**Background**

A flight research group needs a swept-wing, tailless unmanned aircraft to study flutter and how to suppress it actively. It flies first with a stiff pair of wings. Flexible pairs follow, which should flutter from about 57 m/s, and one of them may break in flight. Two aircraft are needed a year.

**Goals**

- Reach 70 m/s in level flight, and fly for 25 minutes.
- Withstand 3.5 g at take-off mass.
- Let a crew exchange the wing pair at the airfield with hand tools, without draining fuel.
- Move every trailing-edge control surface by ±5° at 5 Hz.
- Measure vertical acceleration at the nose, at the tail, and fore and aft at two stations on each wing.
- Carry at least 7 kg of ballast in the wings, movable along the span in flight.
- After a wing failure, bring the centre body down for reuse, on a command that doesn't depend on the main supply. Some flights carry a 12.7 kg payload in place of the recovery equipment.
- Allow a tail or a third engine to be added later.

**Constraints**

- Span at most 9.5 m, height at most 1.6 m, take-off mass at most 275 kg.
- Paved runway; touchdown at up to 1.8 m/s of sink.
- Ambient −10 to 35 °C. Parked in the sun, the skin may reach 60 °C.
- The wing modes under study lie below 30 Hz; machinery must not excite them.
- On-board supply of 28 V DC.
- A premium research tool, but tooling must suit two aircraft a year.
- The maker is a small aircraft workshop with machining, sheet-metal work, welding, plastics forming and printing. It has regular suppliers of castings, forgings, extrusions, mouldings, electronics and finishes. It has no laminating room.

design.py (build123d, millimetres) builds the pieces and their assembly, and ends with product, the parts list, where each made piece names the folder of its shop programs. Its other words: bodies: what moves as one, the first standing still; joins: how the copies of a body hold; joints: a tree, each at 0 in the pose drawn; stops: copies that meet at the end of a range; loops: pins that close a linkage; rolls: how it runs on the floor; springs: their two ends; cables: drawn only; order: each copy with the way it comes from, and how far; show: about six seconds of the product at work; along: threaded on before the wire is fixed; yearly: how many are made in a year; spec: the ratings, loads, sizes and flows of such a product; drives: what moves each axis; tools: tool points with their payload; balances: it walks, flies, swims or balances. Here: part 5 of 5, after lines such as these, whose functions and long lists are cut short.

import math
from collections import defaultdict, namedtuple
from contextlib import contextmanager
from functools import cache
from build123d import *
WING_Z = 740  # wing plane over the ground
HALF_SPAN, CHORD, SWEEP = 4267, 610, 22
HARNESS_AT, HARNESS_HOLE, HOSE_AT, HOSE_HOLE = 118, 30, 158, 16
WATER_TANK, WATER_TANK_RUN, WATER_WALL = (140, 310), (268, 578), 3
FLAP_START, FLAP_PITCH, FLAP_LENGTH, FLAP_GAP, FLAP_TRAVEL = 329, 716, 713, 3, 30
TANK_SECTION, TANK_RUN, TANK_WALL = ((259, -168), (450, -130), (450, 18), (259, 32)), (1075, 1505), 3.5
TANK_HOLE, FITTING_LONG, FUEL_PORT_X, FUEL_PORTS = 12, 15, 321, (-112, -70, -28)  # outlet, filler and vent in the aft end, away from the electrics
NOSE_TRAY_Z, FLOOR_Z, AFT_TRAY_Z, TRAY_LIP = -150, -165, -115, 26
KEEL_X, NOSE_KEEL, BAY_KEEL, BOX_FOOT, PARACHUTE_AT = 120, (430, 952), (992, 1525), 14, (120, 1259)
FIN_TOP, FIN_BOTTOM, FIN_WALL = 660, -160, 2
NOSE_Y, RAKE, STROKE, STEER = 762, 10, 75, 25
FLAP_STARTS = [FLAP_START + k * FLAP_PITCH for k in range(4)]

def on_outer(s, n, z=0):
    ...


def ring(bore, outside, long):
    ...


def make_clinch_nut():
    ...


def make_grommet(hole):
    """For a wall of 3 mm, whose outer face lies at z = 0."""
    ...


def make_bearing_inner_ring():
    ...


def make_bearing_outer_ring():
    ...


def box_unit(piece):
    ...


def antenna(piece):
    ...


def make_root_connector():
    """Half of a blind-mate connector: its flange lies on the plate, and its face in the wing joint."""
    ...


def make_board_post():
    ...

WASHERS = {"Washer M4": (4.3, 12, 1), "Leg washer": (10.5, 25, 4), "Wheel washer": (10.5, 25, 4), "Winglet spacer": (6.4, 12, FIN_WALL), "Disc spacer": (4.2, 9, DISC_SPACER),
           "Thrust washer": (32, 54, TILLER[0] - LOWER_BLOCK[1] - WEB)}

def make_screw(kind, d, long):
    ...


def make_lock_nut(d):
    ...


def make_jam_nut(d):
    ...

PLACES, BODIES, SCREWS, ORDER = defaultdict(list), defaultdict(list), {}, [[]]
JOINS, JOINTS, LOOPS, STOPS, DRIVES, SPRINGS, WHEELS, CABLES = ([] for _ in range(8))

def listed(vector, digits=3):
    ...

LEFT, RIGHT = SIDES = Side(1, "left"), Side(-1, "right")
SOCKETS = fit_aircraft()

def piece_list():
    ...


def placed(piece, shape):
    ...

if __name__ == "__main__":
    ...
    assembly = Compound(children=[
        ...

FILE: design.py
        *placed("Root connector", make_root_connector()),  # Root connector
        *placed("Grommet 16", make_grommet(16)),  # Grommet 16
        *placed("Grommet 22", make_grommet(22)),  # Grommet 22
        *placed("Grommet 30", make_grommet(30)),  # Grommet 30
        *placed("Washer M4", ring(*WASHERS["Washer M4"])),  # Washer M4
        *placed("Leg washer", ring(*WASHERS["Leg washer"])),  # Leg washer
        *placed("Wheel washer", ring(*WASHERS["Wheel washer"])),  # Wheel washer
        *placed("Winglet spacer", ring(*WASHERS["Winglet spacer"])),  # Winglet spacer
        *placed("Main battery", box_unit("Main battery")),  # Main battery
        *placed("Engine battery", box_unit("Engine battery")),  # Engine battery
        *placed("Flight computer", box_unit("Flight computer")),  # Flight computer
        *placed("Navigation unit", box_unit("Navigation unit")),  # Navigation unit
        *placed("Rate gyro", box_unit("Rate gyro")),  # Rate gyro
        *placed("Air data unit", box_unit("Air data unit")),  # Air data unit
        *placed("Radio", box_unit("Radio")),  # Radio
        *placed("Termination receiver", box_unit("Termination receiver")),  # Termination receiver
        *placed("Engine controller", box_unit("Engine controller")),  # Engine controller
        *placed("Fuel pump", box_unit("Fuel pump")),  # Fuel pump
        *placed("Air trap", box_unit("Air trap")),  # Air trap
        *placed("Deck thermocouple", box_unit("Deck thermocouple")),  # Deck thermocouple
        *placed("Brake actuator", box_unit("Brake actuator")),  # Brake actuator
        *placed("Contactor", box_unit("Contactor")),  # Contactor
        *placed("Parachute", box_unit("Parachute")),  # Parachute
        *placed("Water pump", box_unit("Water pump")),  # Water pump
        *placed("Accelerometer", box_unit("Accelerometer")),  # Accelerometer
        *placed("Puck antenna", antenna("Puck antenna")),  # Puck antenna
        *placed("Navigation antenna", antenna("Navigation antenna")),  # Navigation antenna
        *placed("Command antenna", antenna("Command antenna")),  # Command antenna
        *placed("Patch antenna", antenna("Patch antenna")),  # Patch antenna
        *placed("Wing camera", antenna("Wing camera")),  # Wing camera
        *placed("Jam nut M5", make_jam_nut(5)),  # Jam nut M5
        *placed("Jam nut M10", make_jam_nut(10)),  # Jam nut M10
        *placed("Jam nut M16", make_jam_nut(16)),  # Jam nut M16
        *placed("Clinch nut", make_clinch_nut()),  # Clinch nut
        *placed("Lock nut M5", make_lock_nut(5)),  # Lock nut M5
        *placed("Lock nut M10", make_lock_nut(10)),  # Lock nut M10
        *placed("Bearing inner ring", make_bearing_inner_ring()),  # Bearing inner ring
        *placed("Bearing outer ring", make_bearing_outer_ring()),  # Bearing outer ring
        *placed("Board post", make_board_post()),  # Board post
        *placed("Countersunk screw M8x35", make_screw(*SCREWS["Countersunk screw M8x35"])),  # Countersunk screw M8x35
        *placed("Cap screw M4x10", make_screw(*SCREWS["Cap screw M4x10"])),  # Cap screw M4x10
        *placed("Cap screw M5x12", make_screw(*SCREWS["Cap screw M5x12"])),  # Cap screw M5x12
        *placed("Cap screw M5x14", make_screw(*SCREWS["Cap screw M5x14"])),  # Cap screw M5x14
        *placed("Cap screw M5x16", make_screw(*SCREWS["Cap screw M5x16"])),  # Cap screw M5x16
        *placed("Cap screw M4x8", make_screw(*SCREWS["Cap screw M4x8"])),  # Cap screw M4x8
        *placed("Cap screw M3x8", make_screw(*SCREWS["Cap screw M3x8"])),  # Cap screw M3x8
        *placed("Cap screw M6x25", make_screw(*SCREWS["Cap screw M6x25"])),  # Cap screw M6x25
        *placed("Button screw M4x10", make_screw(*SCREWS["Button screw M4x10"])),  # Button screw M4x10
        *placed("Pushrod M5x80", make_screw(*SCREWS["Pushrod M5x80"])),  # Pushrod M5x80
        *placed("Cap screw M5x20", make_screw(*SCREWS["Cap screw M5x20"])),  # Cap screw M5x20
        *placed("Cap screw M8x35", make_screw(*SCREWS["Cap screw M8x35"])),  # Cap screw M8x35
        *placed("Cap screw M8x60", make_screw(*SCREWS["Cap screw M8x60"])),  # Cap screw M8x60
        *placed("Cap screw M6x30", make_screw(*SCREWS["Cap screw M6x30"])),  # Cap screw M6x30
        *placed("Button screw M8x20", make_screw(*SCREWS["Button screw M8x20"])),  # Button screw M8x20
        *placed("Cap screw M5x30", make_screw(*SCREWS["Cap screw M5x30"])),  # Cap screw M5x30
        *placed("Set screw M5x8", make_screw(*SCREWS["Set screw M5x8"])),  # Set screw M5x8
        *placed("Button screw M4x8", make_screw(*SCREWS["Button screw M4x8"])),  # Button screw M4x8
        *placed("Button screw M4x12", make_screw(*SCREWS["Button screw M4x12"])),  # Button screw M4x12
        *placed("Cap screw M6x50", make_screw(*SCREWS["Cap screw M6x50"])),  # Cap screw M6x50
        *placed("Button screw M10x25", make_screw(*SCREWS["Button screw M10x25"])),  # Button screw M10x25
        *placed("Cap screw M5x25", make_screw(*SCREWS["Cap screw M5x25"])),  # Cap screw M5x25
        *placed("Cap screw M6x16", make_screw(*SCREWS["Cap screw M6x16"])),  # Cap screw M6x16
        *placed("Cap screw M4x12", make_screw(*SCREWS["Cap screw M4x12"])),  # Cap screw M4x12
        *placed("Button screw M4x6", make_screw(*SCREWS["Button screw M4x6"])),  # Button screw M4x6
        *placed("Button screw M4x14", make_screw(*SCREWS["Button screw M4x14"])),  # Button screw M4x14
        *placed("Pushrod M5x160", make_screw(*SCREWS["Pushrod M5x160"])),  # Pushrod M5x160
        *placed("Button screw M6x35", make_screw(*SCREWS["Button screw M6x35"])),  # Button screw M6x35
        *placed("Cap screw M10x45", make_screw(*SCREWS["Cap screw M10x45"])),  # Cap screw M10x45
        *placed("Cap screw M10x60", make_screw(*SCREWS["Cap screw M10x60"])),  # Cap screw M10x60
        *placed("Cap screw M5x40", make_screw(*SCREWS["Cap screw M5x40"])),  # Cap screw M5x40
        *placed("Button screw M4x20", make_screw(*SCREWS["Button screw M4x20"])),  # Button screw M4x20
        *placed("Countersunk screw M6x30", make_screw(*SCREWS["Countersunk screw M6x30"])),  # Countersunk screw M6x30
    ])


def flaps_to(left, right):
    return {drive["joint"]: left if drive["joint"].startswith("left") else right for drive in DRIVES if "flap" in drive["joint"]}


def flow(medium, bar, inlet, outlet):
    return {"of": medium, "bar": bar, "in": listed(LEFT.point(inlet)), "out": listed(LEFT.point(outlet)), "bore": 3.5}


# From nipple to nipple through one tank of each kind; the hoses go on from there
FLOWS = [flow("fuel", 0.1, *((FUEL_PORT_X, TANK_RUN[1] + FITTING_LONG - 2, z) for z in FUEL_PORTS[1::-1])),
         flow("water", 0.1, *(on_outer(FLAP_STARTS[1] + s + way * (FITTING_LONG - 2), HOSE_AT) for s, way in zip(WATER_TANK_RUN, (-1, 1))))]

product = {
    "name": "Flutter research aircraft",
    "yearly": 2,
    "pieces": piece_list(),
    "bodies": {"frame": [], **{name: copies for name, copies in BODIES.items() if name != "frame"}},
    "joins": JOINS,
    "joints": sorted(JOINTS, key=lambda joint: ("frame", "carrier", joint["on"]).index(joint["on"])),
    "stops": STOPS,
    "loops": LOOPS,
    "springs": SPRINGS,
    "drives": DRIVES,
    "rolls": {"along": [0, -1, 0], "wheels": WHEELS},
    "balances": True,
    # The payload flies in place of the parachute
    "tools": [{"on": "Bay floor-1", "at": listed(LEFT.point((*PARACHUTE_AT, FLOOR_Z))), "payload_kg": 12.7}],
    # Main rail, 28 V, 37 A rated and 57 A with all servos at their peak: two 7S packs (25.9 to 29.4 V, a 40 A fuse each), through the contactor to the
    # power board's bolted 85 A terminals (8 mm cables). The master switch in the belly closes the contactor. Each load has its own fuse and pair of cores:
    #   each wing, by a 10 mm cable and the root connector: five flap servos (7.5 A fuses; 2.9 A rated, 4.6 A peak; driver and encoder built in; one 6 mm cable each,
    #     with power and bus) and the water pump (2 A fuse; 0.5 A; driver built in, 5 mm)
    #   gear, by 6 mm cables: the steering servo (7.5 A fuse) and the brake actuator (3 A fuse; 1.1 A, a hose to each caliper)
    #   avionics: the flight computer (5 A fuse, 6 mm), and through it the navigation unit, rate gyro and air data unit; the radio with the cameras (3 A fuse, 4 mm)
    # The flight computer's servo bus reaches each root connector (5 mm), and reads the ten accelerometers (3 mm each)
    # Each engine, 9.9 V, 20 A at the start: its own pack and controller, which drives the fuel pump (4 A), starter and igniter, and reads speed and heat (7 and 2 mm).
    #   A controller wakes only while the main rail feeds its enable line (4 mm), so the master switch stops the engines too. All four packs are charged from the belly's socket
    # Stop: the termination receiver has its own antenna and battery, and is armed by pulling the pin in the belly. It shuts off the fuel (3 mm to each controller),
    #   fires the parachute, and opens the contactor once the canopy is out
    "cables": CABLES,
    "order": ORDER[0],
    "show": [
        {"move": {"left engine": 1440, "right engine": 1440, **flaps_to(FLAP_TRAVEL, FLAP_TRAVEL), "steering": STEER}, "seconds": 1},
        {"move": {"left engine": 2880, "right engine": 2880, **flaps_to(-FLAP_TRAVEL, -FLAP_TRAVEL), "steering": -STEER}, "seconds": 1.2},
        {"move": {"left engine": 4320, "right engine": 4320, **flaps_to(FLAP_TRAVEL, -FLAP_TRAVEL), "steering": 0}, "seconds": 1},
        {"move": {"left engine": 5760, "right engine": 5760, **flaps_to(-FLAP_TRAVEL, FLAP_TRAVEL), "nose strut": STROKE / 2}, "seconds": 1},
        {"move": {"left engine": 8640, "right engine": 8640, **flaps_to(15, 15), "nose strut": 0, "roll": 1500, "attack vane": 12, "sideslip vane": 8}, "seconds": 2},
    ],
    "spec": {"grams": 219000, "size": [2 * HALF_SPAN, None, WING_Z + FIN_TOP], "volts": 28, "flows": FLOWS},
}
